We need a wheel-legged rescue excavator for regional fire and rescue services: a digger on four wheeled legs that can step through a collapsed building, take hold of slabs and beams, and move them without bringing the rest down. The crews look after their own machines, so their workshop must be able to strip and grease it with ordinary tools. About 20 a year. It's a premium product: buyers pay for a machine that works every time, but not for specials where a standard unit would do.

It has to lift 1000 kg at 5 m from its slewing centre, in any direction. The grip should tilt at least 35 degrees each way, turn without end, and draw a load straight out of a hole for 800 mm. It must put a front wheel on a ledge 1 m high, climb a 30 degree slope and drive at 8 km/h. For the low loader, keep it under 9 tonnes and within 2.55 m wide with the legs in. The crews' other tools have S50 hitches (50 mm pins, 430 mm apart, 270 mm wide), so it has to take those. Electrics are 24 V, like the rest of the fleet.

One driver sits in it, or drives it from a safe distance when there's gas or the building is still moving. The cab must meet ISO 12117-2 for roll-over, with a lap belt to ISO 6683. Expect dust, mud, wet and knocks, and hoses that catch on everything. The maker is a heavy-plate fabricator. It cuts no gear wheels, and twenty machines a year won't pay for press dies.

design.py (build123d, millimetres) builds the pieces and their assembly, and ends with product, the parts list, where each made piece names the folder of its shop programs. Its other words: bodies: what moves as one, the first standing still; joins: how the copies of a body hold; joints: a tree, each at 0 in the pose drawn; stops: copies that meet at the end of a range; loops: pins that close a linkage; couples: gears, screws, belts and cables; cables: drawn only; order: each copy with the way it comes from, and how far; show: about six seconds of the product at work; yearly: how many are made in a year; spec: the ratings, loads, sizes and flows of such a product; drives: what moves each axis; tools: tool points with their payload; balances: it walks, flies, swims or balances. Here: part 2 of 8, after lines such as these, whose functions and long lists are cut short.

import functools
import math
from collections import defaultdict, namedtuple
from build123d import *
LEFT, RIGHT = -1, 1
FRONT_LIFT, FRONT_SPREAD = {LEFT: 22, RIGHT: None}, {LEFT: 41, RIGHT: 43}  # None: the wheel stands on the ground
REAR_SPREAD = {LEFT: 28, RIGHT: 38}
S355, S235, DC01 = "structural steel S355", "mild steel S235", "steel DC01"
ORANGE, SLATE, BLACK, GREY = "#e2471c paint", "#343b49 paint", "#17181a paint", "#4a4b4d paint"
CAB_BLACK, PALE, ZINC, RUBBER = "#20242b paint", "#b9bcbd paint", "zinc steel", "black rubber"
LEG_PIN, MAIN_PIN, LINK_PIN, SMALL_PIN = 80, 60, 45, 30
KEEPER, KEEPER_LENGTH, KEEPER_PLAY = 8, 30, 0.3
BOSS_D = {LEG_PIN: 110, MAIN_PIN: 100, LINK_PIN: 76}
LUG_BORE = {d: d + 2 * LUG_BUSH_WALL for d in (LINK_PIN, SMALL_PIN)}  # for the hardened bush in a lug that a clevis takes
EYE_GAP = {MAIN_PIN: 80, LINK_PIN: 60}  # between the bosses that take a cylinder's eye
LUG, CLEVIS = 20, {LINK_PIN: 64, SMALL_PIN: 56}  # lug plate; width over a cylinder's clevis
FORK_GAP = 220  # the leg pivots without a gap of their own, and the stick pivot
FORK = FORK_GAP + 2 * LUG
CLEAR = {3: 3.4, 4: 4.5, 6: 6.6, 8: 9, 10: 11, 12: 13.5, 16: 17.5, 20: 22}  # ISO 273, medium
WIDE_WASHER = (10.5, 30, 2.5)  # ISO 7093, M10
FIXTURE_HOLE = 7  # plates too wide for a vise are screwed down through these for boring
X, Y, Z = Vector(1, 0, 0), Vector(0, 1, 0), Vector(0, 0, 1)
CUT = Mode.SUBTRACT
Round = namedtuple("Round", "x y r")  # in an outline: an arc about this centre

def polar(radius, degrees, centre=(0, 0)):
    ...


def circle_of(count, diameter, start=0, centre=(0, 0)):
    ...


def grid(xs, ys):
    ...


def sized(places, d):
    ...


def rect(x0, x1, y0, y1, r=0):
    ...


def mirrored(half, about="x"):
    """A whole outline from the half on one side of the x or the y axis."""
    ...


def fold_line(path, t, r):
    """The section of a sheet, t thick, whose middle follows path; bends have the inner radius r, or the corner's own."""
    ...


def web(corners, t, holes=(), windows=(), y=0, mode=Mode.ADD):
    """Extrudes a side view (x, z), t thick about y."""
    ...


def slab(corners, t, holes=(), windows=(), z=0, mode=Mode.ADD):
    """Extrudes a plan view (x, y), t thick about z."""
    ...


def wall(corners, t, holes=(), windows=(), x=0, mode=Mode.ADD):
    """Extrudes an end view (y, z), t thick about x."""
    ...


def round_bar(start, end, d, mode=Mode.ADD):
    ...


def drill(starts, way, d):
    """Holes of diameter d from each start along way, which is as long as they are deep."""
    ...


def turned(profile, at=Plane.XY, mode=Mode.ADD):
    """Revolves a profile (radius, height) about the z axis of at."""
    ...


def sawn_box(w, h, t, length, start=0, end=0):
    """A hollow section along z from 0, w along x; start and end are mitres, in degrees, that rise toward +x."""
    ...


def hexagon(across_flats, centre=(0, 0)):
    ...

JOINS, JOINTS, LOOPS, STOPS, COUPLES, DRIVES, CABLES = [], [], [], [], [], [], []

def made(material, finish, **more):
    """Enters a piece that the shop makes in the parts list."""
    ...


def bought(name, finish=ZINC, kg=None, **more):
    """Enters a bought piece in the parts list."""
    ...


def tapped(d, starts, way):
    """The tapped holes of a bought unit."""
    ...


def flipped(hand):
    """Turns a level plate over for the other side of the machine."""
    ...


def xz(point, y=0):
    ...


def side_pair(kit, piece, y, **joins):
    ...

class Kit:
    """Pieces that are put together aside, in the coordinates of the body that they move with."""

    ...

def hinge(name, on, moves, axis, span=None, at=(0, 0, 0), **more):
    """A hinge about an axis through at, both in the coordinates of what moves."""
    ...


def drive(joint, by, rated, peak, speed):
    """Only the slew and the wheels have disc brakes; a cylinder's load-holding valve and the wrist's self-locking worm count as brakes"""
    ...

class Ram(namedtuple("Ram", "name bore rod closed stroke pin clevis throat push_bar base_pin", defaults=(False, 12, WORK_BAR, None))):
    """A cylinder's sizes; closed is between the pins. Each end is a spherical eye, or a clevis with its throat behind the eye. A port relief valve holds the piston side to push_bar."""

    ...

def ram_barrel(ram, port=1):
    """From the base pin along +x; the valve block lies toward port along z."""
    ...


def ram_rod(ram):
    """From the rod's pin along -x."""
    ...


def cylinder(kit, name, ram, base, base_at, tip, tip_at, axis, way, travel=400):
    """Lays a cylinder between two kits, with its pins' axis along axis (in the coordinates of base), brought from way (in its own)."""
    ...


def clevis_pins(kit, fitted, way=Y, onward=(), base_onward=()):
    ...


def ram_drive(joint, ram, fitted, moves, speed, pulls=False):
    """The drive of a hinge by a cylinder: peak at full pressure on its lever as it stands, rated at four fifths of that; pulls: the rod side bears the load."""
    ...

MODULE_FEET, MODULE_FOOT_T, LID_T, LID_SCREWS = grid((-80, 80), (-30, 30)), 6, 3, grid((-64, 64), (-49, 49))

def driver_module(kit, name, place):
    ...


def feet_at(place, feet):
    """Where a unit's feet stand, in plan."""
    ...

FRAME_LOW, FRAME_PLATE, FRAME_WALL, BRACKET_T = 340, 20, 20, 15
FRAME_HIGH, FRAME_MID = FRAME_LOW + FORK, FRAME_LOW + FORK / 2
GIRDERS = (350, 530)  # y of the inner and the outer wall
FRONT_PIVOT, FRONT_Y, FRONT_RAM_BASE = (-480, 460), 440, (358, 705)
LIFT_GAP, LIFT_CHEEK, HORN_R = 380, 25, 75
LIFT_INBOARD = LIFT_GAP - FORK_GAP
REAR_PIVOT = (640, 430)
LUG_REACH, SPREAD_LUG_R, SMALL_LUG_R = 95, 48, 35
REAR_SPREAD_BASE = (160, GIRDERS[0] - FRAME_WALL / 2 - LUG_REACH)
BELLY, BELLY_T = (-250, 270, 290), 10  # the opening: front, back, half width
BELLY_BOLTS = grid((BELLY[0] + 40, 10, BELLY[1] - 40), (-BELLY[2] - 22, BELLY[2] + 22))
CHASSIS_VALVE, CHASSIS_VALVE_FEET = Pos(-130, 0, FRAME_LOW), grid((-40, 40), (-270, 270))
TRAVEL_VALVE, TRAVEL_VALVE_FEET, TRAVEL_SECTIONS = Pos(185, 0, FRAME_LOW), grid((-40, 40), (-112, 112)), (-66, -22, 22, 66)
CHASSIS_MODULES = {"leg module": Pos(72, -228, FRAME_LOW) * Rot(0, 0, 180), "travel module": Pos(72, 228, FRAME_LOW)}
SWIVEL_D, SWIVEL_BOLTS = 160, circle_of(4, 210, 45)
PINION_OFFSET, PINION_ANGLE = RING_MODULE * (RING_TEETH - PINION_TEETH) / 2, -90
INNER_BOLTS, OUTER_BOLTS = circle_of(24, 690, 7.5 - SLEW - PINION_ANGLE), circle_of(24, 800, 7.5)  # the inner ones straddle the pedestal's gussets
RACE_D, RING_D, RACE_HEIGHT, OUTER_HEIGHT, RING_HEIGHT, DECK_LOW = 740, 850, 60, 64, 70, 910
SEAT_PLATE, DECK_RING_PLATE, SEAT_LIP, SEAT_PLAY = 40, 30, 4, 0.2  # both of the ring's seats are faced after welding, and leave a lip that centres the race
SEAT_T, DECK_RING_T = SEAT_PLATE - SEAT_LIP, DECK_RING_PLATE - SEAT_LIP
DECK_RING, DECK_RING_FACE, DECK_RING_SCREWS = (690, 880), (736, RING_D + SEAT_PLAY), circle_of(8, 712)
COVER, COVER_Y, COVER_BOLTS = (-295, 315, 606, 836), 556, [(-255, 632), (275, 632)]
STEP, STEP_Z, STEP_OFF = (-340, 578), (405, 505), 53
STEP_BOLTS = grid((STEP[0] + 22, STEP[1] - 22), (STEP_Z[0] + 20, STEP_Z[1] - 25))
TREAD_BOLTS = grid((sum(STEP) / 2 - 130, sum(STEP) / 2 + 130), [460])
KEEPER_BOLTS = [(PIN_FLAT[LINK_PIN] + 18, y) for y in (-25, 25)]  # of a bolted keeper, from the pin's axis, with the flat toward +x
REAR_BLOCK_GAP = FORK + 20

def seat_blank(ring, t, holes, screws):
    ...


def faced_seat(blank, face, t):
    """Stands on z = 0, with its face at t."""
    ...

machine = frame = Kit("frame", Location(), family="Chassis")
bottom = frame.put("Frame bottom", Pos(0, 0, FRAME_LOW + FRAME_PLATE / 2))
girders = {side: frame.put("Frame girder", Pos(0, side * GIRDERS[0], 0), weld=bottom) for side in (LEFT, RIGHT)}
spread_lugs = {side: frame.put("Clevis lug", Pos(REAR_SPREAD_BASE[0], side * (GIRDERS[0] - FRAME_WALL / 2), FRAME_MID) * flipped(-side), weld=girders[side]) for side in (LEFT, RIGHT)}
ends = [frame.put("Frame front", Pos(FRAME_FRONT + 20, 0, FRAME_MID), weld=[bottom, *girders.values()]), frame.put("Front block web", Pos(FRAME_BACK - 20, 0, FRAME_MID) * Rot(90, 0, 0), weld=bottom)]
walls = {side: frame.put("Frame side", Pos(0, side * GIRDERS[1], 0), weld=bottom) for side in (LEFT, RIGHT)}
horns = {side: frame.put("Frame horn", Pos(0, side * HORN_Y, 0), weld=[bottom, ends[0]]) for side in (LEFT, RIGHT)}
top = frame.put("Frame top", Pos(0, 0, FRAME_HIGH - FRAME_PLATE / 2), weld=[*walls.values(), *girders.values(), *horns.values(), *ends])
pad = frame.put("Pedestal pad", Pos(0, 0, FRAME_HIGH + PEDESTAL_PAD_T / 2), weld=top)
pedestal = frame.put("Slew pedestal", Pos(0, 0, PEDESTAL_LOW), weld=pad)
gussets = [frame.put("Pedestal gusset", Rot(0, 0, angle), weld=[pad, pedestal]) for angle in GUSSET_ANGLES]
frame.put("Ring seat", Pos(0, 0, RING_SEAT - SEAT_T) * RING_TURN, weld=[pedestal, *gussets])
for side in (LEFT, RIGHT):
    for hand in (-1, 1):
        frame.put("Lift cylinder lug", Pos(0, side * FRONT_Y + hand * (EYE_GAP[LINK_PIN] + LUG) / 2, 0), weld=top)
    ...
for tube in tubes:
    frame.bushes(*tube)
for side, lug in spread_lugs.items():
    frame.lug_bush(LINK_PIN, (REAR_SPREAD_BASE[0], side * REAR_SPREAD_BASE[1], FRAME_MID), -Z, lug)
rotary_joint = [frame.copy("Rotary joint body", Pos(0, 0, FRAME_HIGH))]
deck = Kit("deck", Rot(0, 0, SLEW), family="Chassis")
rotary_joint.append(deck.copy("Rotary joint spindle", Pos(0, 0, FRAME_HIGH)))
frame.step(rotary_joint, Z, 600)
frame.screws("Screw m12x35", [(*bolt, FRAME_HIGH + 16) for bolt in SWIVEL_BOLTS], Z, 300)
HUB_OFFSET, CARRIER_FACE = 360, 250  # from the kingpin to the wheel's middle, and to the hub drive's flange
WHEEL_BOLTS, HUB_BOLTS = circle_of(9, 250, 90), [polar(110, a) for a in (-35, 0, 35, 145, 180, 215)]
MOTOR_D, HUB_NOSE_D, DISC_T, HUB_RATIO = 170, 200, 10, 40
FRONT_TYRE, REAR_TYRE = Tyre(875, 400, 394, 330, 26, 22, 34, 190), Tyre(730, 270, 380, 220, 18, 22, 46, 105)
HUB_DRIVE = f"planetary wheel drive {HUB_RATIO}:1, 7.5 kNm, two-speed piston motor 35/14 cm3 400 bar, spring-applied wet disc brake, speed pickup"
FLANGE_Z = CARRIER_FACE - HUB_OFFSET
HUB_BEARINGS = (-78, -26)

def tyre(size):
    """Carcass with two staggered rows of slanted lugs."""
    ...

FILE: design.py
def rim(size):
    bead, seat, well = size.bead / 2, size.rim_width / 2, size.bead / 2 - 24
    with BuildPart() as p:
        turned(mirrored([(well, seat - 70), (bead, seat - 45), (bead, seat), (bead + 25, seat), (bead + 25, seat + 12, 4), (bead + 14, seat + 12, 4), (bead - 6, seat + 5, 6), (bead - 6, seat - 42, 6), (well - 6, seat - 67, 6)]))
        slab(2 * well - 6, DISC_T, holes=[(0, 0, HUB_NOSE_D + 0.4), *sized(WHEEL_BOLTS, CLEAR[16])], z=DISC_T / 2)
        turned([(0, -2), (8, -2), (8, 8), (4, 10), (4, 28), (5, 28), (5, 40, 2), (0, 40)], Plane((bead - 17, 0, seat - 55), Y, (-1, 0, 1)))  # tyre valve
    return p.part


def gear_case(nose, cap_d):
    """The drive's turning half: wheel flange, bearing seats, ring gear and end cover with oil plugs."""
    r = HUB_NOSE_D / 2
    with BuildPart() as p:
        turned([(72, -89), (106, -89), (106, -22), (143, -22), (143, 0), (r, 0), (r, 54), (cap_d / 2, 58), (cap_d / 2, nose - 8), (cap_d / 2 - 8, nose), (cap_d / 2 - 26, nose), (cap_d / 2 - 30, nose + 4), (0, nose + 4),
                (0, 52), (84, 52), (84, 4), (90, 4), (90, HUB_BEARINGS[1]), (82, HUB_BEARINGS[1]), (82, HUB_BEARINGS[0] + 24), (90, HUB_BEARINGS[0] + 24), (90, -82), (72, -82)])
        drill([(*bolt, -22) for bolt in WHEEL_BOLTS], Z * 22, 16)
        for plug in circle_of(4, cap_d - 36):
            slab(hexagon(17, plug), 10, z=nose + 1)
    return p.part


@bought("wheel 400/60-15.5: flotation tyre on a 13 x 15.5 rim", RUBBER, 52, material="rubber NR")
def make_front_tyre():
    return tyre(FRONT_TYRE)


@bought("wheel 400/60-15.5: flotation tyre on a 13 x 15.5 rim", PALE, 28)
def make_front_rim():
    return rim(FRONT_TYRE)


@bought("wheel 29x10.5-15: traction tyre on an 8.5 x 15 rim", RUBBER, 30, material="rubber NR")
def make_rear_tyre():
    return tyre(REAR_TYRE)


@bought("wheel 29x10.5-15: traction tyre on an 8.5 x 15 rim", PALE, 20)
def make_rear_rim():
    return rim(REAR_TYRE)


@bought(HUB_DRIVE, GREY, 31, threads=tapped(16, [(*bolt, FLANGE_Z) for bolt in HUB_BOLTS], Z * 20))
def make_hub_motor():
    """Motor housing, flange and the spindle that carries the bearings and the planets."""
    back, planets = FLANGE_Z - 145, hub_planets()
    with BuildPart() as p:
        turned([(0, back), (MOTOR_D / 2 - 12, back), (MOTOR_D / 2, back + 12), (MOTOR_D / 2, FLANGE_Z), (130, FLANGE_Z), (130, FLANGE_Z + 20), (71.8, FLANGE_Z + 20), (71.8, HUB_BEARINGS[0]), (60, HUB_BEARINGS[0]), (60, 4),
                (15.1, 4), (15.1, FLANGE_Z - 10), (72, FLANGE_Z - 10), (72, back + 28), (0, back + 28)])
        add(planets)
        drill([(*bolt, FLANGE_Z) for bolt in HUB_BOLTS], Z * 20, 16)
    return p.part


@bought(HUB_DRIVE, "steel", 6)
def make_hub_rotor():
    """Cylinder block with its nine pistons, shaft and sun wheel."""
    back = FLANGE_Z - 116.8
    with BuildPart() as p:
        turned([(0, back), (50, back), (50, back + 70), (15, back + 70), (15, 6), (20, 6), (20, 50), (0, 50)])
        for spot in circle_of(9, 70):
            round_bar((*spot, back + 70), (*spot, back + 98), 16)
    return p.part


@bought(HUB_DRIVE, "blackened steel", 2)
def make_hub_brake():
    """Disc pack round the cylinder block."""
    z = FLANGE_Z - 100
    with BuildPart() as p:
        turned([(72.02, z), *[(r, z + dz) for k in range(5) for r, dz in ((50.5, 8 * k), (50.5, 8 * k + 5), (68, 8 * k + 5), (68, 8 * k + 8))], (72.02, z + 40)])
    return p.part


@bought(HUB_DRIVE, "steel", 2)
def make_hub_bearing():
    """Tapered roller bearing 120 x 180."""
    with BuildPart() as p:
        turned([(59.98, 0), (70, 0), (72, 3), (80, 3), (82, 0.2), (89.9, 0.2), (89.9, 23.8), (86, 23.8), (84, 21), (68, 21), (66, 24), (59.98, 24)])
    return p.part


def hub_planets():
    """Planet wheels on their carrier, which the spindle holds."""
    with BuildPart() as p:
        turned([(22, 4), (59.98, 4), (59.98, -2), (68, -2), (68, 4), (75, 4), (75, 12), (22, 12)])
        for spot in circle_of(3, 104):
            round_bar((*spot, 12), (*spot, 48), 63)
    return p.part


@bought(HUB_DRIVE, "#a8382a paint", 24, threads=tapped(16, [(*bolt, 0) for bolt in WHEEL_BOLTS], -Z * 22))
def make_front_gear_case():
    return gear_case(140, HUB_NOSE_D - 2)


@bought(HUB_DRIVE, SLATE, 20, threads=tapped(16, [(*bolt, 0) for bolt in WHEEL_BOLTS], -Z * 22))
def make_rear_gear_case():
    return gear_case(78, 150)


# ======================================================================== hub carriers: about the kingpin, the wheel toward +y
CRANK, CRANK_LEAD, ARM_Z = 170, 30, (FORK_GAP + LUG) / 2  # the crank points inboard when the wheel is steered by CRANK_LEAD
CRANK_PIN = polar(CRANK, CRANK_LEAD - 90)
CARRIER_T, ARM_HALF, CARRIER_RIB = 50, 68, 25  # the lower arm bears the leg's whole load
ARM_ROOT, RIB_DEPTH, RIB_OUT = CARRIER_FACE - CARRIER_T, 32, 14  # how far a rib stands off the arm's faces; less at the plate, which lies in the rim
STEER_RAM = Ram("Leg cylinder", 70, 40, 450, 225, SMALL_PIN, True, 34, 190)  # relieved, so that it pushes as hard as it pulls
SPREAD_RAM = Ram("Spread cylinder", 90, 45, 455, 195, LINK_PIN, True, 20, 210)  # 134 kN either way: 24 kN m on the shortest lever, against 22 from the wheel's rated pull
STEER_REACH, REAR_STEER_REACH = 560, 498  # along the beam, from the steering cylinder's base to the kingpin; a rear cylinder ends its stroke before the tyre meets the collar
STEER_LUG, STEER_LAP, STEER_Y, ANCHOR_Y = 200, (35, 79), 189, 45  # front: the lug's root, where it lies on the beam, and its pin; rear: the pin, off the beam's middle


@made(S355, SLATE)
def make_carrier_plate():
    with BuildPart() as p:
        x, z = ARM_HALF + CARRIER_RIB, FORK / 2 + RIB_OUT
        web(mirrored([(x, -z), (140, -95, 30), (140, 95, 30), (x, z)], "y"), CARRIER_T, holes=[(0, 0, MOTOR_D + 2), *sized(HUB_BOLTS, CLEAR[16])])
    return p.part


@made(S355, SLATE)
def make_carrier_arm():
    with BuildPart() as p:
        slab([Round(0, 0, ARM_HALF), (ARM_HALF, ARM_ROOT), (-ARM_HALF, ARM_ROOT)], LUG, holes=[(0, 0, MAIN_PIN)])
    return p.part


@made(S355, SLATE)
def make_steering_arm():
    """Hollowed on one side for the cylinder's clevis, and deep on the other, where it butts on a rib."""
    with BuildPart() as p:
        slab([Round(0, 0, ARM_HALF), (24, -90, 50), Round(*CRANK_PIN, SMALL_LUG_R), (135, -65, 60), (ARM_HALF + CARRIER_RIB, 0), (ARM_HALF, 0), (ARM_HALF, ARM_ROOT), (-ARM_HALF, ARM_ROOT)], LUG, holes=[(0, 0, MAIN_PIN), (*CRANK_PIN, LUG_BORE[SMALL_PIN])])
    return p.part


@made(S355, SLATE)
def make_carrier_rib():
    """Beside an arm, whose inner face is z = 0, from the kingpin to the hub drive's screws."""
    with BuildPart() as p:
        wall([(0, 0), (100, 0, 80), (165, -RIB_DEPTH, 60), (ARM_ROOT, -RIB_DEPTH), (ARM_ROOT, LUG + RIB_OUT), (150, LUG + RIB_DEPTH, 60), (90, LUG + RIB_DEPTH, 100), (0, LUG + 6)], CARRIER_RIB)
    return p.part


@made(S355, SLATE)
def make_steering_packer():
    with BuildPart() as p:
        slab(rect(-STEER_LUG / 2, STEER_LUG / 2, *STEER_LAP), (FORK_GAP - BEAM_HEIGHT) / 2)
    return p.part


@made(S355, SLATE)
def make_steering_lug():
    x = STEER_LUG / 2
    with BuildPart() as p:
        slab([(-52, 130, 60), (-x, STEER_LAP[1]), (-x, STEER_LAP[0]), (x, STEER_LAP[0]), (x, STEER_LAP[1]), (52, 130, 60), Round(0, STEER_Y, SMALL_LUG_R)], LUG, holes=[(0, STEER_Y, LUG_BORE[SMALL_PIN])])
    return p.part


@made(S355, SLATE)
def make_steering_anchor():
    """Spans the two brackets under a rear beam."""
    with BuildPart() as p:
        slab(rect(-75, SMALL_LUG_R, -REAR_WIDTH / 2, REAR_WIDTH / 2), LUG, holes=[(0, -ANCHOR_Y, LUG_BORE[SMALL_PIN])])
    return p.part


@made(S355, SLATE)
def make_steering_bracket():
    with BuildPart() as p:
        web([(-75, -18, 12), (40, -18, 12), (75, 60), (75, 210, 12), (-75, 210, 12)], BRACKET_T)
    return p.part


@bought(STEER_RAM.label(), SLATE, STEER_RAM.barrel_kg())
def make_leg_cylinder_barrel():
    return ram_barrel(STEER_RAM)


@bought(STEER_RAM.label(), "chrome", STEER_RAM.rod_kg())
def make_leg_cylinder_rod():
    return ram_rod(STEER_RAM)


@bought(SPREAD_RAM.label(), SLATE, SPREAD_RAM.barrel_kg())
def make_spread_cylinder_barrel():
    return ram_barrel(SPREAD_RAM)


@bought(SPREAD_RAM.label(), "chrome", SPREAD_RAM.rod_kg())
def make_spread_cylinder_rod():
    return ram_rod(SPREAD_RAM)


def wheel_end(name, end, beam, kingpin, out, steer, crank_side):
    """Carrier, hub drive and wheel on a beam's kingpin; crank_side: 1 with the steering arm on top. Gives the carrier and its upper arm."""
    carrier = Kit(f"{name} carrier", beam.frame * Pos(*kingpin) * Rot(0, 0, -out * steer), family="Chassis")
    plate = carrier.put("Carrier plate", Pos(0, out * (CARRIER_FACE - CARRIER_T / 2), 0))
    arms = {}
    for piece, level in (("Steering arm", crank_side), ("Carrier arm", -crank_side)):
        arms[level] = arm = carrier.put(piece, Pos(0, 0, level * ARM_Z) * flipped(out), level * Z, weld=plate)
        for hand in (-1, 1):
            carrier.put("Carrier rib", Pos(hand * (ARM_HALF + CARRIER_RIB / 2), 0, level * FORK_GAP / 2) * Rot(0, 0, 90 - 90 * out) * Rot(0, 90 - 90 * level, 0), hand * X, weld=[arm, plate])
    carrier.lug_bush(SMALL_PIN, (CRANK_PIN[0], out * CRANK_PIN[1], crank_side * ARM_Z), crank_side * Z, arms[crank_side])
    axle = carrier.seen_from(Plane((0, out * HUB_OFFSET, 0), X, out * Y).location)
    wheel, rotor = Kit(f"{name} wheel", axle.frame), Kit(f"{name} motor", axle.frame)
    motor, spinner, case = axle.copy("Hub motor"), rotor.copy("Hub rotor"), wheel.copy(f"{end} gear case")
    inside = [axle.copy("Hub brake"), *(axle.copy("Hub bearing", Pos(0, 0, z)) for z in HUB_BEARINGS)]
    axle.step([motor, spinner, case, *inside], Z)
    JOINS.extend([part, motor, "press"] for part in inside)  # the bearings are pressed on; the brake's pack sits on splines
    axle.screws("Screw m16x70", [(*bolt, FLANGE_Z - CARRIER_T) for bolt in HUB_BOLTS], -Z, 90)
    forward = Rot(90 + 90 * out, 0, 0) if end == "Front" else Rot(90 - 90 * out, 0, 0)  # the lugs point the same way on both sides
    tread = wheel.copy(f"{end} tyre", forward)
    axle.step([tread, wheel.copy(f"{end} rim")], Z, 500)
    carrier.seen_as(wheel).screws("Bolt m16x30", [(*bolt, DISC_T) for bolt in WHEEL_BOLTS], Z, 200)
    axis = Z if axle.way(Z)[1] > 0 else -Z
    hinge(f"{name} wheel", carrier, wheel, axis)
    hinge(f"{name} motor", carrier, rotor, axis)
    COUPLES.append({"follows": f"{name} motor", "drive": f"{name} wheel", "ratio": -HUB_RATIO, "between": [spinner, case], "unit": True})
    drive(f"{name} wheel", (motor, spinner), 6000, 7500, 360 if end == "Front" else 430)  # 10 km/h on 148 l/min for all four
    WHEELS.append([f"{name} wheel", tread])
    return carrier, arms[1]


def steering(name, beam, base_at, carrier, upper_arm, out, steer, crank_side, span):
    fitted = cylinder(machine, f"{name} steering", STEER_RAM, beam, base_at, carrier, (CRANK_PIN[0], out * CRANK_PIN[1], crank_side * ARM_Z), out * Z, X, 900)
    machine.take(carrier, carrier.way(out * Y), 500)
    machine.pin(carrier, MAIN_PIN, FORK, (0, 0, 0), Z, upper_arm, out * Y)
    clevis_pins(machine, fitted, crank_side * out * Y, [X * 120] * (crank_side < 0), [-X * 150 - Z * 40] * (crank_side < 0))
    hinge(f"{name} steering", beam, carrier, -out * Z, (span[0] - steer, span[1] - steer))
    ram_drive(f"{name} steering", STEER_RAM, fitted, carrier, 15, pulls=True)
    return fitted


def lift_pin(holder, centre, way, flat):
    """Through a front lift cylinder's eye, with a bolted keeper."""
    length = EYE_GAP[LINK_PIN] + 2 * LUG
    machine.pin(holder, LINK_PIN, length, centre, way, flat=flat)
    machine.seen_as(holder).bolt_down("Keeper plate", Plane(Vector(centre) + way * (length / 2), flat, way).location, KEEPER_BOLTS, KEEPER, "Bolt m8x20", 30)


WHEELS, LEGS = [], {}
Leg = namedtuple("Leg", "block beam carrier lift spread steer out")
SIDE_NAME = {LEFT: "left", RIGHT: "right"}

# ======================================================================== front legs: the block lifts, the beam spreads. x outward along the leg
SPREAD_AT, LIFT_EAR, FRONT_SPREAD_BASE = (185, 155), (-20, 315), (215, -240)
BLOCK_WEB_X, BLOCK_Y, JAW_RING_D, EAR_FLAT = 85, (FORK_GAP + LUG) / 2, 124, -25  # the last: where the keeper lies from the ear's pin, in degrees
BLOCK_LOW, BLOCK_HIGH = SPREAD_AT[1] - FORK / 2, SPREAD_AT[1] + FORK / 2
BLOCK_EYE, BLOCK_BACK, BLOCK_THROAT, BLOCK_NOSE, BLOCK_RIB = 82, 15, 135, 245, 40
RIB_THROAT = 195  # the inner side reaches further forward, since the beam swings away from it
OUTRIGGER_BOX, OUTRIGGER_LENGTH, OUTRIGGER_Y, OUTRIGGER_FRONT = (120, 180, 16), LIFT_INBOARD - BLOCK_RIB, FORK_GAP / 2 + LIFT_INBOARD, BLOCK_THROAT + 10  # carries the block's inner eye
BEAM_LENGTH, BEAM_WIDTH, BEAM_HEIGHT, BEAM_WALL, SPREAD_LUG = 1370, 150, 200, 20, 490
HOSE_GUARD, HOSE_GUARD_BOLTS, HOSE_GUARD_GAP = (170, 1170), grid((230, 1110), (-52, 52)), 30
FRONT_LIFT_RANGE, FRONT_SPREAD_RANGE, FRONT_STEER_RANGE = (-35, 30), (0, 45), (-10, 70)
FRONT_RAM = Ram("Front lift cylinder", 110, 60, 650, 370, LINK_PIN)


def block_front(throat):
    return [(BLOCK_NOSE, BLOCK_LOW), (BLOCK_NOSE, BLOCK_LOW + LUG), (throat, BLOCK_LOW + LUG + 15, 20), (throat, BLOCK_HIGH - LUG - 15, 20), (BLOCK_NOSE, BLOCK_HIGH - LUG), (BLOCK_NOSE, BLOCK_HIGH)]


@made(S355, SLATE)
def make_front_block_side():
    with BuildPart() as p:
        web([Round(0, 0, BLOCK_EYE), (130, -10, 60), *block_front(BLOCK_THROAT), (0, BLOCK_HIGH, 50)], LIFT_CHEEK, holes=[(0, 0, LEG_PIN), *sized([(40, 110), (40, 240)], FIXTURE_HOLE)])
    return p.part


@made(S355, SLATE)
def make_front_block_rib():
    """The block's inner side; it passes round the pivot's tube."""
    with BuildPart() as p:
        web([(BLOCK_BACK, 80, 20), (BLOCK_WEB_X - LUG / 2, BLOCK_LOW), *block_front(RIB_THROAT), (BLOCK_BACK, BLOCK_HIGH, 20)], BLOCK_RIB)
    return p.part


@made(S355, SLATE)
def make_outrigger_box():
    return sawn_box(*OUTRIGGER_BOX, OUTRIGGER_LENGTH)


@made(S355, SLATE)
def make_outrigger_arm():
    with BuildPart() as p:
        web([Round(0, 0, BLOCK_EYE), (OUTRIGGER_FRONT, BLOCK_LOW, 40), (OUTRIGGER_FRONT, BLOCK_HIGH + 8, 20), (0, BLOCK_HIGH + 8, 20)], LIFT_CHEEK, holes=[(0, 0, LEG_PIN)])
    return p.part


@made(S355, SLATE)
def make_front_block_jaw():
    with BuildPart() as p:
        slab(mirrored([(BLOCK_WEB_X + LUG / 2, FORK_GAP / 2), (SPREAD_AT[0] + 95, FORK_GAP / 2, 34)]), LUG, holes=[(SPREAD_AT[0], 0, LEG_PIN)])
    return p.part


@made(S355, SLATE)
def make_jaw_ring():
    """Doubles a jaw round the spread pin, which bears the whole tilting moment of the leg."""
    with BuildPart() as p:
        slab(JAW_RING_D, LUG, holes=[(0, 0, LEG_PIN)])
    return p.part


@made(S355, SLATE)
def make_front_block_web():
    """A third copy, laid on its side, closes the frame's back."""
    with BuildPart() as p:
        wall(rect(-FORK_GAP / 2, FORK_GAP / 2, -FORK / 2, FORK / 2), LUG)
    return p.part


@made(S355, SLATE)
def make_lift_ear():
    back = BLOCK_WEB_X - LUG / 2
    with BuildPart() as p:
        web([Round(*LIFT_EAR, 54), (back, 135), (back, BLOCK_HIGH), (120, BLOCK_HIGH), (120, BLOCK_HIGH + 20)], LUG,
            holes=[(*LIFT_EAR, LINK_PIN), *sized(feet_at(Pos(*LIFT_EAR) * Rot(0, 0, EAR_FLAT), KEEPER_BOLTS), 8)])
    return p.part


@made(S355, SLATE)
def make_front_spread_lug():
    """Welded along the outrigger, and to the rib."""
    rib = -FORK_GAP / 2 - BLOCK_RIB
    with BuildPart() as p:
        slab([(BLOCK_THROAT, -OUTRIGGER_Y), (OUTRIGGER_FRONT, -OUTRIGGER_Y), (OUTRIGGER_FRONT, -OUTRIGGER_Y - LIFT_CHEEK), Round(*FRONT_SPREAD_BASE, SPREAD_LUG_R), (RIB_THROAT, rib), (BLOCK_THROAT, rib)], LUG, holes=[(*FRONT_SPREAD_BASE, LUG_BORE[LINK_PIN])])
    return p.part


@made(S355, SLATE)
def make_front_beam_flange():
    with BuildPart() as p:
        slab([Round(0, 0, BEAM_WIDTH / 2 + 4), Round(BEAM_LENGTH, 0, BEAM_WIDTH / 2 + 4)], BEAM_WALL, holes=[(0, 0, BOSS_D[LEG_PIN]), (BEAM_LENGTH, 0, BOSS_D[MAIN_PIN])])
    return p.part


@made(S355, SLATE)
def make_front_beam_side():
    z = BEAM_HEIGHT / 2 - BEAM_WALL
    with BuildPart() as p:
        web(rect(-15, BEAM_LENGTH + 15, -z, z), BEAM_WALL)
    return p.part


@made(S235, SLATE)
def make_hose_guard():
    with BuildPart() as p:
        slab(rect(*HOSE_GUARD, -70, 70, 25), 6, holes=sized(HOSE_GUARD_BOLTS, CLEAR[8]))
    return p.part


@bought(FRONT_RAM.label(), SLATE, FRONT_RAM.barrel_kg())
def make_front_lift_cylinder_barrel():
    return ram_barrel(FRONT_RAM, -1)


@bought(FRONT_RAM.label(), "chrome", FRONT_RAM.rod_kg())
def make_front_lift_cylinder_rod():
    return ram_rod(FRONT_RAM)


def lift_to_ground(spread):
    reach = SPREAD_AT[0] + BEAM_LENGTH * math.cos(math.radians(spread))
    return math.degrees(math.asin((FRONT_TYRE.d / 2 - FRONT_PIVOT[1]) / math.hypot(reach, SPREAD_AT[1])) - math.atan2(SPREAD_AT[1], reach))

def front_leg(side):
    name, out, spread = f"front {SIDE_NAME[side]}", -side, FRONT_SPREAD[side]
    lift = FRONT_LIFT[side] or lift_to_ground(spread)
    hub = Kit(f"{name} block", Pos(*xz(FRONT_PIVOT, side * FRONT_Y)) * Rot(0, 0, 180) * Rot(0, -lift, 0), family="Chassis")
    back = hub.put("Front block web", Pos(BLOCK_WEB_X, 0, SPREAD_AT[1]))
    jaws = [hub.put("Front block jaw", Pos(0, 0, SPREAD_AT[1] + level * ARM_Z), X, weld=back) for level in (-1, 1)]
    for hand in (-1, 1):
        hub.put("Lift ear", Pos(0, hand * (EYE_GAP[LINK_PIN] + LUG) / 2, 0), hand * Y, weld=[back, jaws[1]])
    rings = [hub.put("Jaw ring", Pos(SPREAD_AT[0], 0, SPREAD_AT[1] + level * (ARM_Z + LUG)), level * Z, weld=jaw) for level, jaw in zip((-1, 1), jaws)]
    cheek = hub.put("Front block side", Pos(0, out * (FORK_GAP + LIFT_CHEEK) / 2, 0), out * Y, weld=[back, *jaws])
    rib = hub.put("Front block rib", Pos(0, -out * (FORK_GAP + BLOCK_RIB) / 2, 0), -out * Y, weld=[back, *jaws])
    box = hub.put("Outrigger box", Plane((BLOCK_BACK + OUTRIGGER_BOX[0] / 2, -out * (FORK_GAP / 2 + BLOCK_RIB), BLOCK_HIGH - OUTRIGGER_BOX[1] / 2), X, -out * Y).location, -out * Y, weld=rib)
    arm = hub.put("Outrigger arm", Pos(0, -out * (OUTRIGGER_Y + LIFT_CHEEK / 2), 0), -out * Y, weld=box)
    spread_base = (FRONT_SPREAD_BASE[0], out * FRONT_SPREAD_BASE[1], SPREAD_AT[1])
    hub.lug_bush(LINK_PIN, spread_base, Z, hub.put("Front spread lug", Pos(0, 0, SPREAD_AT[1]) * flipped(out), X, weld=[rib, arm, box]))

    beam = Kit(f"{name} beam", hub.frame * Pos(*xz(SPREAD_AT)) * Rot(0, 0, out * spread), family="Chassis")
    low = beam.put("Front beam flange", Pos(0, 0, (BEAM_WALL - BEAM_HEIGHT) / 2))
    sides = side_pair(beam, "Front beam side", (BEAM_WIDTH - BEAM_WALL) / 2, weld=low)
    high = beam.put("Front beam flange", Pos(0, 0, (BEAM_HEIGHT - BEAM_WALL) / 2), weld=sides)
    inboard, base_x = -out * BEAM_WIDTH / 2, BEAM_LENGTH - STEER_REACH
    spread_lug = beam.put("Clevis lug", Pos(SPREAD_LUG, inboard, 0) * flipped(-out), -out * Y, weld=sides[out < 0])
    packer = beam.put("Steering packer", Pos(base_x, 0, (BEAM_HEIGHT + FORK_GAP) / 4) * flipped(-out), weld=high)
    steer_lug = beam.put("Steering lug", Pos(base_x, 0, ARM_Z) * flipped(-out), weld=packer)
    beam.stand_offs(8, HOSE_GUARD_GAP, [(*bolt, BEAM_HEIGHT / 2) for bolt in HOSE_GUARD_BOLTS], Z, high)
    tubes = [(beam.pivot_tube(d, FORK_GAP, (x, 0, 0), Z, [high, low]), d, FORK_GAP, (x, 0, 0), Z) for d, x in ((LEG_PIN, 0), (MAIN_PIN, BEAM_LENGTH))]
    for tube in tubes:
        beam.bushes(*tube)
    spread_tip, steer_base = (SPREAD_LUG, inboard - out * LUG_REACH, 0), (base_x, -out * STEER_Y, ARM_Z)
    beam.lug_bush(LINK_PIN, spread_tip, Z, spread_lug)
    beam.lug_bush(SMALL_PIN, steer_base, Z, steer_lug)
    beam.bolt_down("Hose guard", Pos(0, 0, BEAM_HEIGHT / 2 + HOSE_GUARD_GAP + 3), HOSE_GUARD_BOLTS, 3, "Bolt m8x20")

    machine.take(hub, hub.way(X))
    machine.pin(hub, LEG_PIN, LIFT_GAP + 2 * LIFT_CHEEK, (0, -out * LIFT_INBOARD / 2, 0), out * Y, cheek)  # headed like the other pins
    machine.take(beam, hub.way(X))
    machine.pin(hub, LEG_PIN, FORK + 2 * LUG, xz(SPREAD_AT), Z, rings[1])
    lifter = cylinder(machine, f"{name} lift", FRONT_RAM, frame, xz(FRONT_RAM_BASE, side * FRONT_Y), hub, xz(LIFT_EAR), -Y, Z)
    lift_pin(frame, xz(FRONT_RAM_BASE, side * FRONT_Y), side * Y, -Z)
    lift_pin(hub, xz(LIFT_EAR), out * Y, Vector(xz(polar(1, EAR_FLAT))))
    spreader = cylinder(machine, f"{name} spread", SPREAD_RAM, hub, spread_base, beam, spread_tip, out * Z, Z, 150)
    clevis_pins(machine, spreader, out * Y)
    hinge(f"{name} lift", frame, hub, -Y, [round(a - lift, 1) for a in FRONT_LIFT_RANGE])
    hinge(f"{name} spread", hub, beam, out * Z, [a - spread for a in FRONT_SPREAD_RANGE])
    ram_drive(f"{name} lift", FRONT_RAM, lifter, hub, 8)
    ram_drive(f"{name} spread", SPREAD_RAM, spreader, beam, 8, pulls=True)
    kingpin = (BEAM_LENGTH, 0, 0)
    carrier, upper_arm = wheel_end(name, "Front", beam, kingpin, out, spread, 1)
    steerer = steering(name, beam, steer_base, carrier, upper_arm, out, spread, 1, FRONT_STEER_RANGE)
    LEGS[name] = Leg(hub, beam, carrier, lifter, spreader, steerer, out)


# ======================================================================== rear legs: the block spreads, the beam lifts. x outward along the leg
REAR_LIFT_AT, REAR_RAM_BASE, REAR_LEVER = (280, 425), (430, 715), (-20, -230)
REAR_JAW_Z, REAR_WEB_X, REAR_WEB, REAR_KEEL = (REAR_BLOCK_GAP + LUG) / 2, 155, 40, 22  # the web takes the spread lever's moment; the sides reach below the lower jaw, which bears the frame
REAR_RISE, REAR_LENGTH, REAR_WIDTH, REAR_ROD_PIN, REAR_TIE, REAR_TIE_PIN = 5, 1190, 170, (1005, 183), (165, -15), 210  # along the rising beam
REAR_KINGPIN = (805, 230, REAR_TYRE.d / 2 - REAR_LIFT_AT[1])
KINGPIN_WEB, SHELF_Z = 50, 85  # a steered wheel twists this bracket
FOOT_BOX, FOOT_LENGTH = (150, 120, 8), 200
REAR_LIFT_RANGE, REAR_SPREAD_RANGE, REAR_STEER_RANGE = (-40, 20), (0, 45), (-20, 50)
REAR_RAM = Ram("Rear lift cylinder", 110, 60, 745, 330, LINK_PIN)
RAM_GUARD, RAM_GUARD_Z, RAM_GUARD_BOLTS = (85, 735), 78, [(230, 0), (600, 0)]


@made(S355, SLATE)
def make_rear_block_side():
    low, high = FRAME_MID - REAR_JAW_Z - LUG / 2, FRAME_MID + REAR_JAW_Z - LUG / 2
    with BuildPart() as p:
        web([(0, low), (100, low - REAR_KEEL, 100), (215, low - REAR_KEEL, 30), Round(*REAR_LIFT_AT, 82), (372, 600, 90), Round(*REAR_RAM_BASE, 58), (100, 722, 30), (0, high + 60, 20), (0, high), (126, high - 8, 20), (126, low + LUG + 8, 20), (0, low + LUG)], LUG,
            holes=[(*REAR_LIFT_AT, MAIN_PIN), (*REAR_RAM_BASE, BOSS_D[LINK_PIN]), *sized([(190, 350), (190, 660)], FIXTURE_HOLE)])
    return p.part


@made(S355, SLATE)
def make_rear_block_jaw():
    with BuildPart() as p:
        slab([Round(0, 0, FORK_GAP / 2), (REAR_WEB_X - REAR_WEB / 2, -FORK_GAP / 2), (REAR_WEB_X - REAR_WEB / 2, FORK_GAP / 2)], LUG, holes=[(0, 0, MAIN_PIN)])
    return p.part


@made(S355, SLATE)
def make_rear_block_web():
    with BuildPart() as p:
        wall(rect(-FORK_GAP / 2, FORK_GAP / 2, FRAME_MID - REAR_JAW_Z - LUG / 2, REAR_RAM_BASE[1] + LUG / 2), REAR_WEB, windows=[rect(-75, 75, 645, 695, 20)])
    return p.part


@made(S355, SLATE)
def make_rear_spread_lever():
    """Welded to the block's inner side and round its edge to the web."""
    back = REAR_WEB_X - REAR_WEB / 2
    with BuildPart() as p:
        slab([(126, -FORK / 2), (126, -FORK_GAP / 2), (back, -FORK_GAP / 2), (back, 20), (124, 20), (61, -96, 150), Round(*REAR_LEVER, SPREAD_LUG_R), (190, -275, 80), (335, -FORK / 2)], LUG,
             holes=[(*REAR_LEVER, LUG_BORE[LINK_PIN]), *sized([(85, -195), (190, -170)], FIXTURE_HOLE)])
    return p.part


@made(S355, SLATE)
def make_rear_block_saddle():
    """Lies between the block's sides and backs both bosses of the lift cylinder's pin, close beside the eye."""
    with BuildPart() as p:
        slab(mirrored([(REAR_WEB_X + REAR_WEB / 2, FORK_GAP / 2), (REAR_RAM_BASE[0] - BOSS_D[LINK_PIN] / 2, FORK_GAP / 2), (REAR_RAM_BASE[0] - BOSS_D[LINK_PIN] / 2, EYE_GAP[LINK_PIN] / 2 + 1),
                       (REAR_RAM_BASE[0] - REAR_RAM.eye - 15, EYE_GAP[LINK_PIN] / 2 + 1, 10)]), LUG)
    return p.part


@made(S355, SLATE)
def make_rear_beam_side():
    with BuildPart() as p:
        web([Round(0, 0, BEAM_HEIGHT / 2), (REAR_LENGTH, -BEAM_HEIGHT / 2), (REAR_LENGTH, BEAM_HEIGHT / 2)], BEAM_WALL, holes=[(0, 0, BOSS_D[MAIN_PIN]), (*REAR_TIE, BOSS_D[LINK_PIN])])
    return p.part


@made(S355, SLATE)
def make_rear_beam_flange():
    y = REAR_WIDTH / 2 - BEAM_WALL
    with BuildPart() as p:
        slab(rect(0, REAR_LENGTH, -y, y), BEAM_WALL)
    return p.part


@made(S355, SLATE)
def make_rear_beam_collar():
    with BuildPart() as p:
        wall(rect(-REAR_WIDTH / 2 - 15, REAR_WIDTH / 2 + 15, -BEAM_HEIGHT / 2 - 15, BEAM_HEIGHT / 2 + 15, 15), LUG)
    return p.part


@made(S355, SLATE)
def make_foot_socket():
    return sawn_box(*FOOT_BOX, FOOT_LENGTH)


@made(S355, SLATE)
def make_foot_ear():
    with BuildPart() as p:
        web([(60, -70, 15), Round(265, -45, 42), Round(175, 60, 42), (60, 70, 15)], BRACKET_T, holes=sized([(265, -45), (175, 60)], 36))
    return p.part


@made(S355, SLATE)
def make_rear_rod_lug():
    with BuildPart() as p:
        web([(REAR_ROD_PIN[0] - 85, BEAM_HEIGHT / 2), (REAR_LENGTH - 8, BEAM_HEIGHT / 2), (REAR_LENGTH - 8, BEAM_HEIGHT / 2 + 55, 20), Round(*REAR_ROD_PIN, 56)], LUG, holes=[(*REAR_ROD_PIN, LINK_PIN)])
    return p.part


@made(S355, SLATE)
def make_kingpin_shelf():
    """Rises with the beam; the upright tube passes through a slot."""
    root, r, rise = REAR_WIDTH / 2 - REAR_KINGPIN[1], BOSS_D[MAIN_PIN] / 2, math.radians(REAR_RISE)
    slot = round(r / math.cos(rise) + LUG / 2 * math.tan(rise), 1)
    with BuildPart() as p:
        slab([(-150, root), (150, root), Round(0, 0, 72)], LUG, windows=[rect(-slot, slot, -r, r, r)])
    return p.part


@made(S355, SLATE)
def make_kingpin_web():
    root, tube = REAR_WIDTH / 2 - REAR_KINGPIN[1], -BOSS_D[MAIN_PIN] / 2
    top, under_beam = SHELF_Z - LUG / 2, -BEAM_HEIGHT / 2 - Vector(REAR_KINGPIN).rotate(Axis.Y, REAR_RISE).Z
    relief = [(root, under_beam + 4), (root + 4, under_beam, 2.5), (root, under_beam - 4, 2.5), (root - 4, under_beam)]  # clears the beam's edge; the weld closes it
    with BuildPart() as p:
        wall([(root, top), *relief, (root - REAR_WIDTH, under_beam), (root - REAR_WIDTH, 5), (root - 12, -56), (root + 30, -72), (tube, -95), (tube, top)], KINGPIN_WEB)
    return p.part


@made(S235, SLATE)
def make_rear_cylinder_guard():
    z = RAM_GUARD_Z + 2
    with BuildPart() as p:
        wall(fold_line([(-78, z - 48), (-78, z), (78, z), (78, z - 48)], 4, 8), RAM_GUARD[1] - RAM_GUARD[0], x=sum(RAM_GUARD) / 2)
        drill([(*bolt, z - 3) for bolt in RAM_GUARD_BOLTS], Z * 6, CLEAR[10])
    return p.part


@bought(REAR_RAM.label(), SLATE, REAR_RAM.barrel_kg(), threads=tapped(10, [(*bolt, RAM_GUARD_Z) for bolt in RAM_GUARD_BOLTS], -Z * 23))
def make_rear_lift_cylinder_barrel():
    with BuildPart() as p:
        add(ram_barrel(REAR_RAM, -1))
        for bolt in RAM_GUARD_BOLTS:
            round_bar((*bolt, REAR_RAM.bore / 2 + 2), (*bolt, RAM_GUARD_Z), 30)
        drill([(*bolt, RAM_GUARD_Z) for bolt in RAM_GUARD_BOLTS], -Z * 23, 10)
    return p.part


@bought(REAR_RAM.label(), "chrome", REAR_RAM.rod_kg())
def make_rear_lift_cylinder_rod():
    return ram_rod(REAR_RAM)


def rear_leg(side):
    name, out, spread = f"rear {SIDE_NAME[side]}", side, REAR_SPREAD[side]
    hub = Kit(f"{name} block", Pos(REAR_PIVOT[0], side * REAR_PIVOT[1], 0) * Rot(0, 0, out * spread), family="Chassis")
    back = hub.put("Rear block web", Pos(REAR_WEB_X, 0, 0))
    jaws = [hub.put("Rear block jaw", Pos(0, 0, FRAME_MID + level * REAR_JAW_Z), -X, weld=back) for level in (-1, 1)]
    saddle = hub.put("Rear block saddle", Pos(0, 0, REAR_RAM_BASE[1]), X, weld=back)
    cheeks = side_pair(hub, "Rear block side", BLOCK_Y, weld=[back, saddle, *jaws])
    lever = hub.put("Rear spread lever", Pos(0, 0, FRAME_MID) * flipped(out), -X, weld=[back, cheeks[out < 0]])
    anchors = hub.bosses(LINK_PIN, FORK + 10, *REAR_RAM_BASE, [[cheek, saddle] for cheek in cheeks])
    spread_tip = (REAR_LEVER[0], out * REAR_LEVER[1], FRAME_MID)
    hub.lug_bush(LINK_PIN, spread_tip, Z, lever)

    beam = Kit(f"{name} beam", hub.frame * Pos(*xz(REAR_LIFT_AT)), family="Chassis")
    rising = beam.seen_from(Rot(0, -REAR_RISE, 0))
    low = rising.put("Rear beam flange", Pos(0, 0, (BEAM_WALL - BEAM_HEIGHT) / 2))
    sides = side_pair(rising, "Rear beam side", (REAR_WIDTH - BEAM_WALL) / 2, weld=low)
    high = rising.put("Rear beam flange", Pos(0, 0, (BEAM_HEIGHT - BEAM_WALL) / 2), weld=sides)
    collar = rising.put("Rear beam collar", Pos(REAR_LENGTH + LUG / 2, 0, 0), X, weld=[high, low, *sides])
    socket = rising.put("Foot socket", Plane((REAR_LENGTH + LUG, 0, 0), Z, X).location, X, weld=collar)
    for hand in (-1, 1):
        rising.put("Foot ear", Pos(REAR_LENGTH + LUG, hand * (FOOT_BOX[1] + BRACKET_T) / 2, 0), hand * Y, weld=socket)
    rod_lugs = [rising.put("Rear rod lug", Pos(0, hand * (EYE_GAP[LINK_PIN] + LUG) / 2, 0), weld=high) for hand in (-1, 1)]
    ties = rising.bosses(LINK_PIN, REAR_TIE_PIN, *REAR_TIE, sides)
    kingpin = (REAR_KINGPIN[0], out * REAR_KINGPIN[1], REAR_KINGPIN[2])
    bracket = Pos(*kingpin) * Rot(0, -REAR_RISE, 0)
    shelf = beam.put("Kingpin shelf", bracket * Pos(SHELF_Z * math.tan(math.radians(REAR_RISE)), 0, SHELF_Z) * flipped(out), out * Y, weld=sides[out > 0])
    tube = beam.pivot_tube(MAIN_PIN, FORK_GAP, kingpin, Z, shelf)
    beam.put("Kingpin web", bracket * Rot(0, 0, 90 - 90 * out), -Z, weld=[shelf, tube, low, sides[out > 0]])
    base_x, base_z = kingpin[0] - REAR_STEER_REACH, kingpin[2] - ARM_Z
    brackets = [beam.put("Steering bracket", Pos(base_x, hand * (REAR_WIDTH + BRACKET_T) / 2, base_z), hand * Y, weld=plate) for hand, plate in zip((-1, 1), sides)]
    anchor = beam.put("Steering anchor", Pos(base_x, 0, base_z) * flipped(out), -Z, weld=brackets)
    root = beam.pivot_tube(MAIN_PIN, FORK_GAP, (0, 0, 0), Y, sides)
    beam.bushes(root, MAIN_PIN, FORK_GAP, (0, 0, 0), Y)
    beam.bushes(tube, MAIN_PIN, FORK_GAP, kingpin, Z)
    steer_base = (base_x, -out * ANCHOR_Y, base_z)
    beam.lug_bush(SMALL_PIN, steer_base, -Z, anchor)
    beam.pin(rising, LINK_PIN, REAR_TIE_PIN, xz(REAR_TIE), -out * Y, ties[out < 0], plain=True)

    spreader = cylinder(machine, f"{name} spread", SPREAD_RAM, frame, (REAR_SPREAD_BASE[0], side * REAR_SPREAD_BASE[1], FRAME_MID), hub, spread_tip, out * Z, X, 800)
    machine.take(hub, hub.way(X))
    machine.pin(hub, MAIN_PIN, REAR_BLOCK_GAP + 2 * LUG, (0, 0, FRAME_MID), Z, jaws[1])
    clevis_pins(machine, spreader, -out * Y, base_onward=[-X * 130, -out * Y * 400])
    machine.take(beam, beam.way(X))
    machine.pin(hub, MAIN_PIN, FORK, xz(REAR_LIFT_AT), out * Y, cheeks[out > 0], Z)
    lifter = cylinder(machine, f"{name} lift", REAR_RAM, hub, xz(REAR_RAM_BASE), rising, xz(REAR_ROD_PIN), Y, Z)
    machine.pin(hub, LINK_PIN, FORK + 10, xz(REAR_RAM_BASE), -out * Y, anchors[out < 0], -X)
    machine.pin(rising, LINK_PIN, EYE_GAP[LINK_PIN] + 2 * LUG, xz(REAR_ROD_PIN), out * Y, rod_lugs[out > 0])
    machine.seen_as(lifter.barrel).bolt_down("Rear cylinder guard", Location(), RAM_GUARD_BOLTS, RAM_GUARD_Z + 4, "Bolt m10x25")
    hinge(f"{name} spread", frame, hub, out * Z, [a - spread for a in REAR_SPREAD_RANGE], at=(0, 0, FRAME_MID))
    hinge(f"{name} lift", hub, beam, -Y, REAR_LIFT_RANGE)
    ram_drive(f"{name} spread", SPREAD_RAM, spreader, hub, 8, pulls=True)
    ram_drive(f"{name} lift", REAR_RAM, lifter, beam, 8)
    carrier, upper_arm = wheel_end(name, "Rear", beam, kingpin, out, spread, -1)
    steerer = steering(name, beam, steer_base, carrier, upper_arm, out, spread, -1, REAR_STEER_RANGE)
    LEGS[name] = Leg(hub, beam, carrier, lifter, spreader, steerer, out)


for side in (LEFT, RIGHT):
    front_leg(side)
    rear_leg(side)
    outward = Rot(0, 0, 90 - 90 * side)
    frame.put("Lift cylinder cover", Pos((COVER[0] + COVER[1]) / 2, side * COVER_Y, 0) * outward, side * Y)
    frame.screws("Washer m10", [xz(bolt, side * (COVER_Y + 4)) for bolt in COVER_BOLTS], side * Y)
    frame.screws("Bolt m10x25", [xz(bolt, side * (COVER_Y + 4 + WIDE_WASHER[2])) for bolt in COVER_BOLTS], side * Y)
    frame.put("Step", Pos(sum(STEP) / 2, side * (GIRDERS[1] + FRAME_WALL / 2), 0) * outward, side * Y, 100)
    frame.screws("Bolt m10x25", [xz(bolt, side * (GIRDERS[1] + FRAME_WALL / 2 + 6)) for bolt in STEP_BOLTS], side * Y)
    frame.screws("Bolt m8x20", [xz(bolt, side * (GIRDERS[1] + FRAME_WALL / 2 + STEP_OFF + 3)) for bolt in TREAD_BOLTS], side * Y)
belly = frame.aside("belly plate")
belly.put("Belly plate", Pos(0, 0, FRAME_LOW - BELLY_T / 2))
belly.bolt_down("Chassis valve", CHASSIS_VALVE, CHASSIS_VALVE_FEET, 12, "Bolt m10x25")
belly.bolt_down("Travel valve", TRAVEL_VALVE, TRAVEL_VALVE_FEET, 12, "Bolt m10x25")
leg_module, travel_module = (driver_module(belly, name, place) for name, place in CHASSIS_MODULES.items())
frame.take(belly, -Z, 250)
frame.screws("Bolt m12x30", [(*bolt, FRAME_LOW - BELLY_T) for bolt in BELLY_BOLTS], -Z)

# ======================================================================== upper body: x rearward, z from the ground
DECK_TOP, DECK_FRONT, DECK_RIGHT_FRONT, DECK_BACK, DECK_HALF = DECK_LOW + LUG, -665, -593, 550, 815
ARM_Y, TOWER_GAP, BOOM_FOOT, BOOM_RAM_BASE = 250, 240, (-665, 1105), (520, 1330)
TOWER_OUT = (ARM_Y - TOWER_GAP / 2 - LUG, ARM_Y + TOWER_GAP / 2 + LUG)
TOWER_WINDOWS, TOWER_WINDOW_Z, TOWER_RING_D = ((-430, -170), (220, 460)), (960, 1090), 110
BULKHEAD_X, BAY_HALF, BAY_FLOOR, BAY_BACK, BAY_T, BELT_LINE = 610, 735, 1130, 1270, 20, 1275
BAY_TOP = BAY_FLOOR + BAY_T
CAB_ROOM = 15  # at least, between the cab on its rubber mounts and the skirt and the panel
PANEL_FEET = [(505, 1140), (516, 1230)]  # on the skirt; they keep the left panel off the cab
STEP_WELL_SCREWS, FRONT_COVER_LOCK = [(-126, 1090), (-92, 1090), (-146, 952)], (-360, 1143)
SKIRT_T, STEP_WELL, STEP_WELL_BOLTS, ISOLATOR = 6, (-335, -45, 1135, 120), [(-516, 1170), (14, 1170)], (100, 1168)
FRONT_COVER, FRONT_COVER_BOLTS = (-570, -150, 1075, 1210), grid((-540, -180), (1112, 1174))
BATTERY_DOOR = [(158, 1060, 15), (492, 1060, 15), (492, BELT_LINE), (170, BELT_LINE)]  # behind the left panel: the batteries are lifted over its sill, the rear one first
BUMPER, BUMPER_T = [(0, 1042), (-45, 1003), (-45, 948), (0, 914)], 3  # its inner face: out from the skirt, z
CAB_POSTS, POST_BOX, POST_CAP, MOUNT_HEIGHT = grid((-580, 400), (-715, -15)), (80, 80, 5), 20, 40
MOUNT_CUP, MOUNT_FLANGE, MOUNT_BOLTS, MOUNT_STUD = 66, 8, [(0, -54), (0, 54)], 12
POST_LENGTH = BELT_LINE - MOUNT_HEIGHT - POST_CAP - DECK_TOP
SLEW_DRIVE_AT, SLEW_RATIO = polar(PINION_OFFSET, PINION_ANGLE), 20
SLEW_DRIVE_BOLTS, SLEW_MOTOR_BOLTS, SLEW_PILOT = circle_of(8, 196, 22.5), circle_of(4, 154, 45), 160
MAIN_VALVE, MAIN_VALVE_FEET = Pos(-490, -370, DECK_TOP), grid((-40, 40), (-198, 198))
BATTERIES, BATTERY_FEET = [Pos(x, -615, DECK_TOP) * Rot(0, 0, 90) for x in (75, 265)], [(-156, 0), (156, 0)]
CASE, CASE_FEET, CASE_FOOT_T = (190, 140), grid((-108, 108), (-50, 50)), 6
DUCT, FUEL_RETURN = 56, (BULKHEAD_X, 470, 1598)  # a grommet's hole, and where the fuel's return line passes the firewall
DRAIN_DUCTS = [(BULKHEAD_X, 545, z) for z in (1598, 1672)]  # the two case-drain lines to the oil tank
HEATER_DUCT = BULKHEAD_X, -290, 1585  # the cab heater's two water hoses
DRAIN_BLOCK, DRAIN_BLOCK_FEET, SUMP_DRAIN = Pos(470, -235, DECK_TOP), [(0, -62), (0, 62)], (535, -345, 24)
BOTTLE_AT, OVERFLOW_PORT = (300, 255, 240), (1085, 1900)  # the coolant bottle on the engine, and its hose's hole in the baffle
FUSE_BOX, CONTROLLER = Plane((BULKHEAD_X, -675, 1470), -Y, -X).location, Pos(250, -140, DECK_TOP)  # the fuse box hangs on the firewall, with its lid toward the left panel
FUSE_BOX_TOP, FUSE_BOX_DEPTH, FUSE_BOX_FEET = 170, 85, grid((-120, 120), (-50, 150))
DECK_MODULE, PILOT_BLOCK, PILOT_FEET, IMU, IMU_FEET = Pos(-225, -50, DECK_TOP), Pos(-200, -540, DECK_TOP), [(-74, 0), (74, 0)], Pos(-200, -200, DECK_TOP), [(-32, 0), (32, 0)]
TANK, TANK_T, TANK_BASE, TANK_TOP_T = (480, 370, 600), 3, 6, 6
TANKS, TANK_FEET = [Pos(x, 618, DECK_TOP) for x in (-295, 265)], grid((-260, 260), (-140, 140))
FILLER_BOLTS, TANK_DRAIN = circle_of(3, 112), (0, 110)
ENGINE, ENGINE_FEET, ENGINE_FOOT_Z = Pos(900, 165, 1370), grid((-215, 215), (-230, 250)), BAY_TOP + MOUNT_HEIGHT - 1370
BELL_Y, PUMP_BOLTS, PUMP_ENDS = -430, circle_of(4, 230, 45), (248, 478, 538)
COOLER, COOLER_FEET, COOLER_HALF, COOLER_RAIL, COOLER_TOP = Pos(890, 680, BAY_TOP), grid((-205, 205), (-170, -120)), 250, 18, 700
FAN_AT, FAN_R, BAFFLE_T = (0, 425, 160), 215, 3  # the fan, from the crankshaft
BAFFLE_Y = ENGINE.position.Y + FAN_AT[1]  # its outer face; the cooler's frame lies against it
BAFFLE_BOLTS, COOLER_PORTS = grid((660, 1120), (1290, 1770)), {"top": (715, 1795), "bottom": (715, 1255), "oil": (790, 1225)}
BALLAST_BOLTS, BALLAST_FRONT, BALLAST_BACK, BALLAST_HALF, BALLAST_R, BALLAST_WALL, BALLAST_DRAFT = grid((720, 1000), (-660, 660)), 555, 1355, 845, 350, 58, 1.5
BALLAST_RISE, BALLAST_THREAD, REAR_CAMERA = [(830, DECK_LOW), (BALLAST_BACK, 1090)], (20, 40), (1314, -570, BELT_LINE)
HOOD_HALF, HOOD_BACK, HOOD_R, HOOD_LOW, HOOD_SHOULDER, HOOD_TOP, HOOD_T = 837, 1282, 330, 1290, 1885, 2010, 2
HOOD_SEAM, HOOD_CHAMFER, HOOD_BOLTS = [(935, HOOD_LOW), (772, HOOD_SHOULDER)], 48, grid((-300, 300), [1325])
FIREWALL_T, FIREWALL_FLANGE, PANEL_BOLTS = 6, 690, [(665, 1350), (665, 1820)]
TANK_COVER, TANK_COVER_Y, TANK_COVER_BOLTS = [(DECK_RIGHT_FRONT + 1, BELT_LINE), (DECK_RIGHT_FRONT + 1, 1620), (-470, 1740), (BULKHEAD_X - 4, 1740)], 415, [(-520, 1240), (20, 1240), (480, 1240)]


def tail_plan(front, inset=0, half=BALLAST_HALF, back=BALLAST_BACK, r=BALLAST_R):
    return [(front, inset - half), (back - inset, inset - half, r - inset), (back - inset, half - inset, r - inset), (front, half - inset)]


@made(S355, SLATE)
def make_deck_plate():
    plan = [(DECK_FRONT, -DECK_HALF, 14), (DECK_BACK, -DECK_HALF), (DECK_BACK, -BAY_HALF), (BULKHEAD_X + BAY_T, -BAY_HALF), (BULKHEAD_X + BAY_T, BAY_HALF), (DECK_BACK, BAY_HALF),
            (DECK_BACK, DECK_HALF), (DECK_RIGHT_FRONT, DECK_HALF, 14), (DECK_RIGHT_FRONT, TOWER_OUT[1]), (DECK_FRONT, TOWER_OUT[1])]
    feet = [(MAIN_VALVE, MAIN_VALVE_FEET, 10), (Pos(*SLEW_DRIVE_AT), SLEW_DRIVE_BOLTS, 12), (CONTROLLER, CASE_FEET, 6), (DECK_MODULE, MODULE_FEET, 6), (PILOT_BLOCK, PILOT_FEET, 8), (IMU, IMU_FEET, 6), (DRAIN_BLOCK, DRAIN_BLOCK_FEET, 8),
            *((battery, BATTERY_FEET, 8) for battery in BATTERIES), *((tank, TANK_FEET, 12) for tank in TANKS), *((tank, [TANK_DRAIN], 56) for tank in TANKS)]
    with BuildPart() as p:
        slab(plan, LUG, holes=[(0, 0, SWIVEL_D + 10), (*SLEW_DRIVE_AT, SLEW_PILOT), SUMP_DRAIN, *sized(OUTER_BOLTS, CLEAR[16]), *sized(grid((-480, 480), (-620, 60)), FIXTURE_HOLE),
                               *(hole for place, spots, d in feet for hole in sized(feet_at(place, spots), d))])
    return p.part


def deck_ring_blank():
    return seat_blank(DECK_RING, DECK_RING_PLATE, sized(OUTER_BOLTS, 16), DECK_RING_SCREWS)


@made(S355, SLATE)
def make_deck_ring():
    return faced_seat(deck_ring_blank(), DECK_RING_FACE, DECK_RING_T)


@made(S355, SLATE)
def make_tower():
    with BuildPart() as p:
        web([(-610, DECK_TOP), (BULKHEAD_X, DECK_TOP), (BULKHEAD_X, BELT_LINE), Round(*BOOM_RAM_BASE, 82), (20, 1200, 300), Round(*BOOM_FOOT, 82), (-650, 990, 60)], LUG,
            holes=[(*BOOM_FOOT, MAIN_PIN), (*BOOM_RAM_BASE, BOSS_D[MAIN_PIN]), *sized(grid((-520, 20, 540), [1000]), FIXTURE_HOLE)], windows=[rect(*window, *TOWER_WINDOW_Z, 50) for window in TOWER_WINDOWS])
    return p.part


@made(S355, SLATE)
def make_tower_ring():
    with BuildPart() as p:
        slab(TOWER_RING_D, LUG, holes=[(0, 0, MAIN_PIN)])
    return p.part


@made(S355, SLATE)
def make_boom_cylinder_lug():
    """One on each side of the eye."""
    with BuildPart() as p:
        web([(440, DECK_TOP), (BULKHEAD_X, DECK_TOP), (BULKHEAD_X, BELT_LINE), Round(*BOOM_RAM_BASE, 72)], LUG, holes=[(*BOOM_RAM_BASE, BOSS_D[MAIN_PIN])])
    return p.part


@made(S355, SLATE)
def make_torque_plate():  # keeps the rotary joint's spindle turning with the deck
    with BuildPart() as p:
        slab(rect(-130, 130, -102, 102, 20), BRACKET_T, windows=[rect(-76, 76, -60.5, 60.5, 4)])
    return p.part


@made(S355, SLATE)
def make_bulkhead():
    with BuildPart() as p:
        wall(rect(-BAY_HALF, BAY_HALF, DECK_TOP, BELT_LINE + 5), BAY_T, windows=[rect(-660, -160, 1160, 1255, 40)])
    return p.part


@made(S355, SLATE)
def make_engine_floor():
    with BuildPart() as p:
        slab(tail_plan(BULKHEAD_X + BAY_T, 0, BAY_HALF, BAY_BACK, 260), BAY_T, holes=sized(BALLAST_BOLTS, CLEAR[20]) + sized(feet_at(ENGINE, ENGINE_FEET), 12) + sized(feet_at(COOLER, COOLER_FEET), 10))
    return p.part


@made(S355, SLATE)
def make_engine_floor_gusset():
    with BuildPart() as p:
        web([(BULKHEAD_X + BAY_T, 985), (820, 985), (1180, BAY_FLOOR - 20), (1180, BAY_FLOOR), (BULKHEAD_X + BAY_T, BAY_FLOOR)], LUG)
    return p.part


@made(S235, SLATE)
def make_hood_bracket():
    with BuildPart() as p:
        wall(rect(-30, 30, BAY_FLOOR, HOOD_BOLTS[0][1] + 25, 5), HOOD_BACK - HOOD_T - BAY_BACK, holes=[(0, HOOD_BOLTS[0][1], 8)])
    return p.part


@made(S235, ORANGE)
def make_firewall():
    x, y, low = BULKHEAD_X + FIREWALL_T / 2, HOOD_HALF - HOOD_T - FIREWALL_T / 2, BELT_LINE + 5
    with BuildPart() as p:
        slab(fold_line([(FIREWALL_FLANGE, -y), (x, -y), (x, y), (FIREWALL_FLANGE, y)], FIREWALL_T, 8), HOOD_SHOULDER - low, z=(HOOD_SHOULDER + low) / 2)
        wall(mirrored([(y - 30, HOOD_SHOULDER), (y - 30, HOOD_SHOULDER + 22), (y - 138, HOOD_TOP - 6)], "y"), FIREWALL_T, x=x)
        for z in range(1340, 1700, 60):
            wall(rect(BAFFLE_Y + 15, 775, z, z + 40, 10), 2 * FIREWALL_T, x=x, mode=CUT)  # cooling air from the tank bay
        drill([FUEL_RETURN, HEATER_DUCT, *DRAIN_DUCTS], X * FIREWALL_T, DUCT)
        drill([(FUSE_BOX * Pos(*foot)).position for foot in FUSE_BOX_FEET], X * FIREWALL_T, 6)
        drill([xz(bolt, -HOOD_HALF) for bolt in PANEL_BOLTS], Y * (2 * HOOD_HALF), 6)
    return p.part


def skirt(path, top):
    slab(fold_line(path, SKIRT_T, 8), top - DECK_TOP, z=(top + DECK_TOP) / 2)
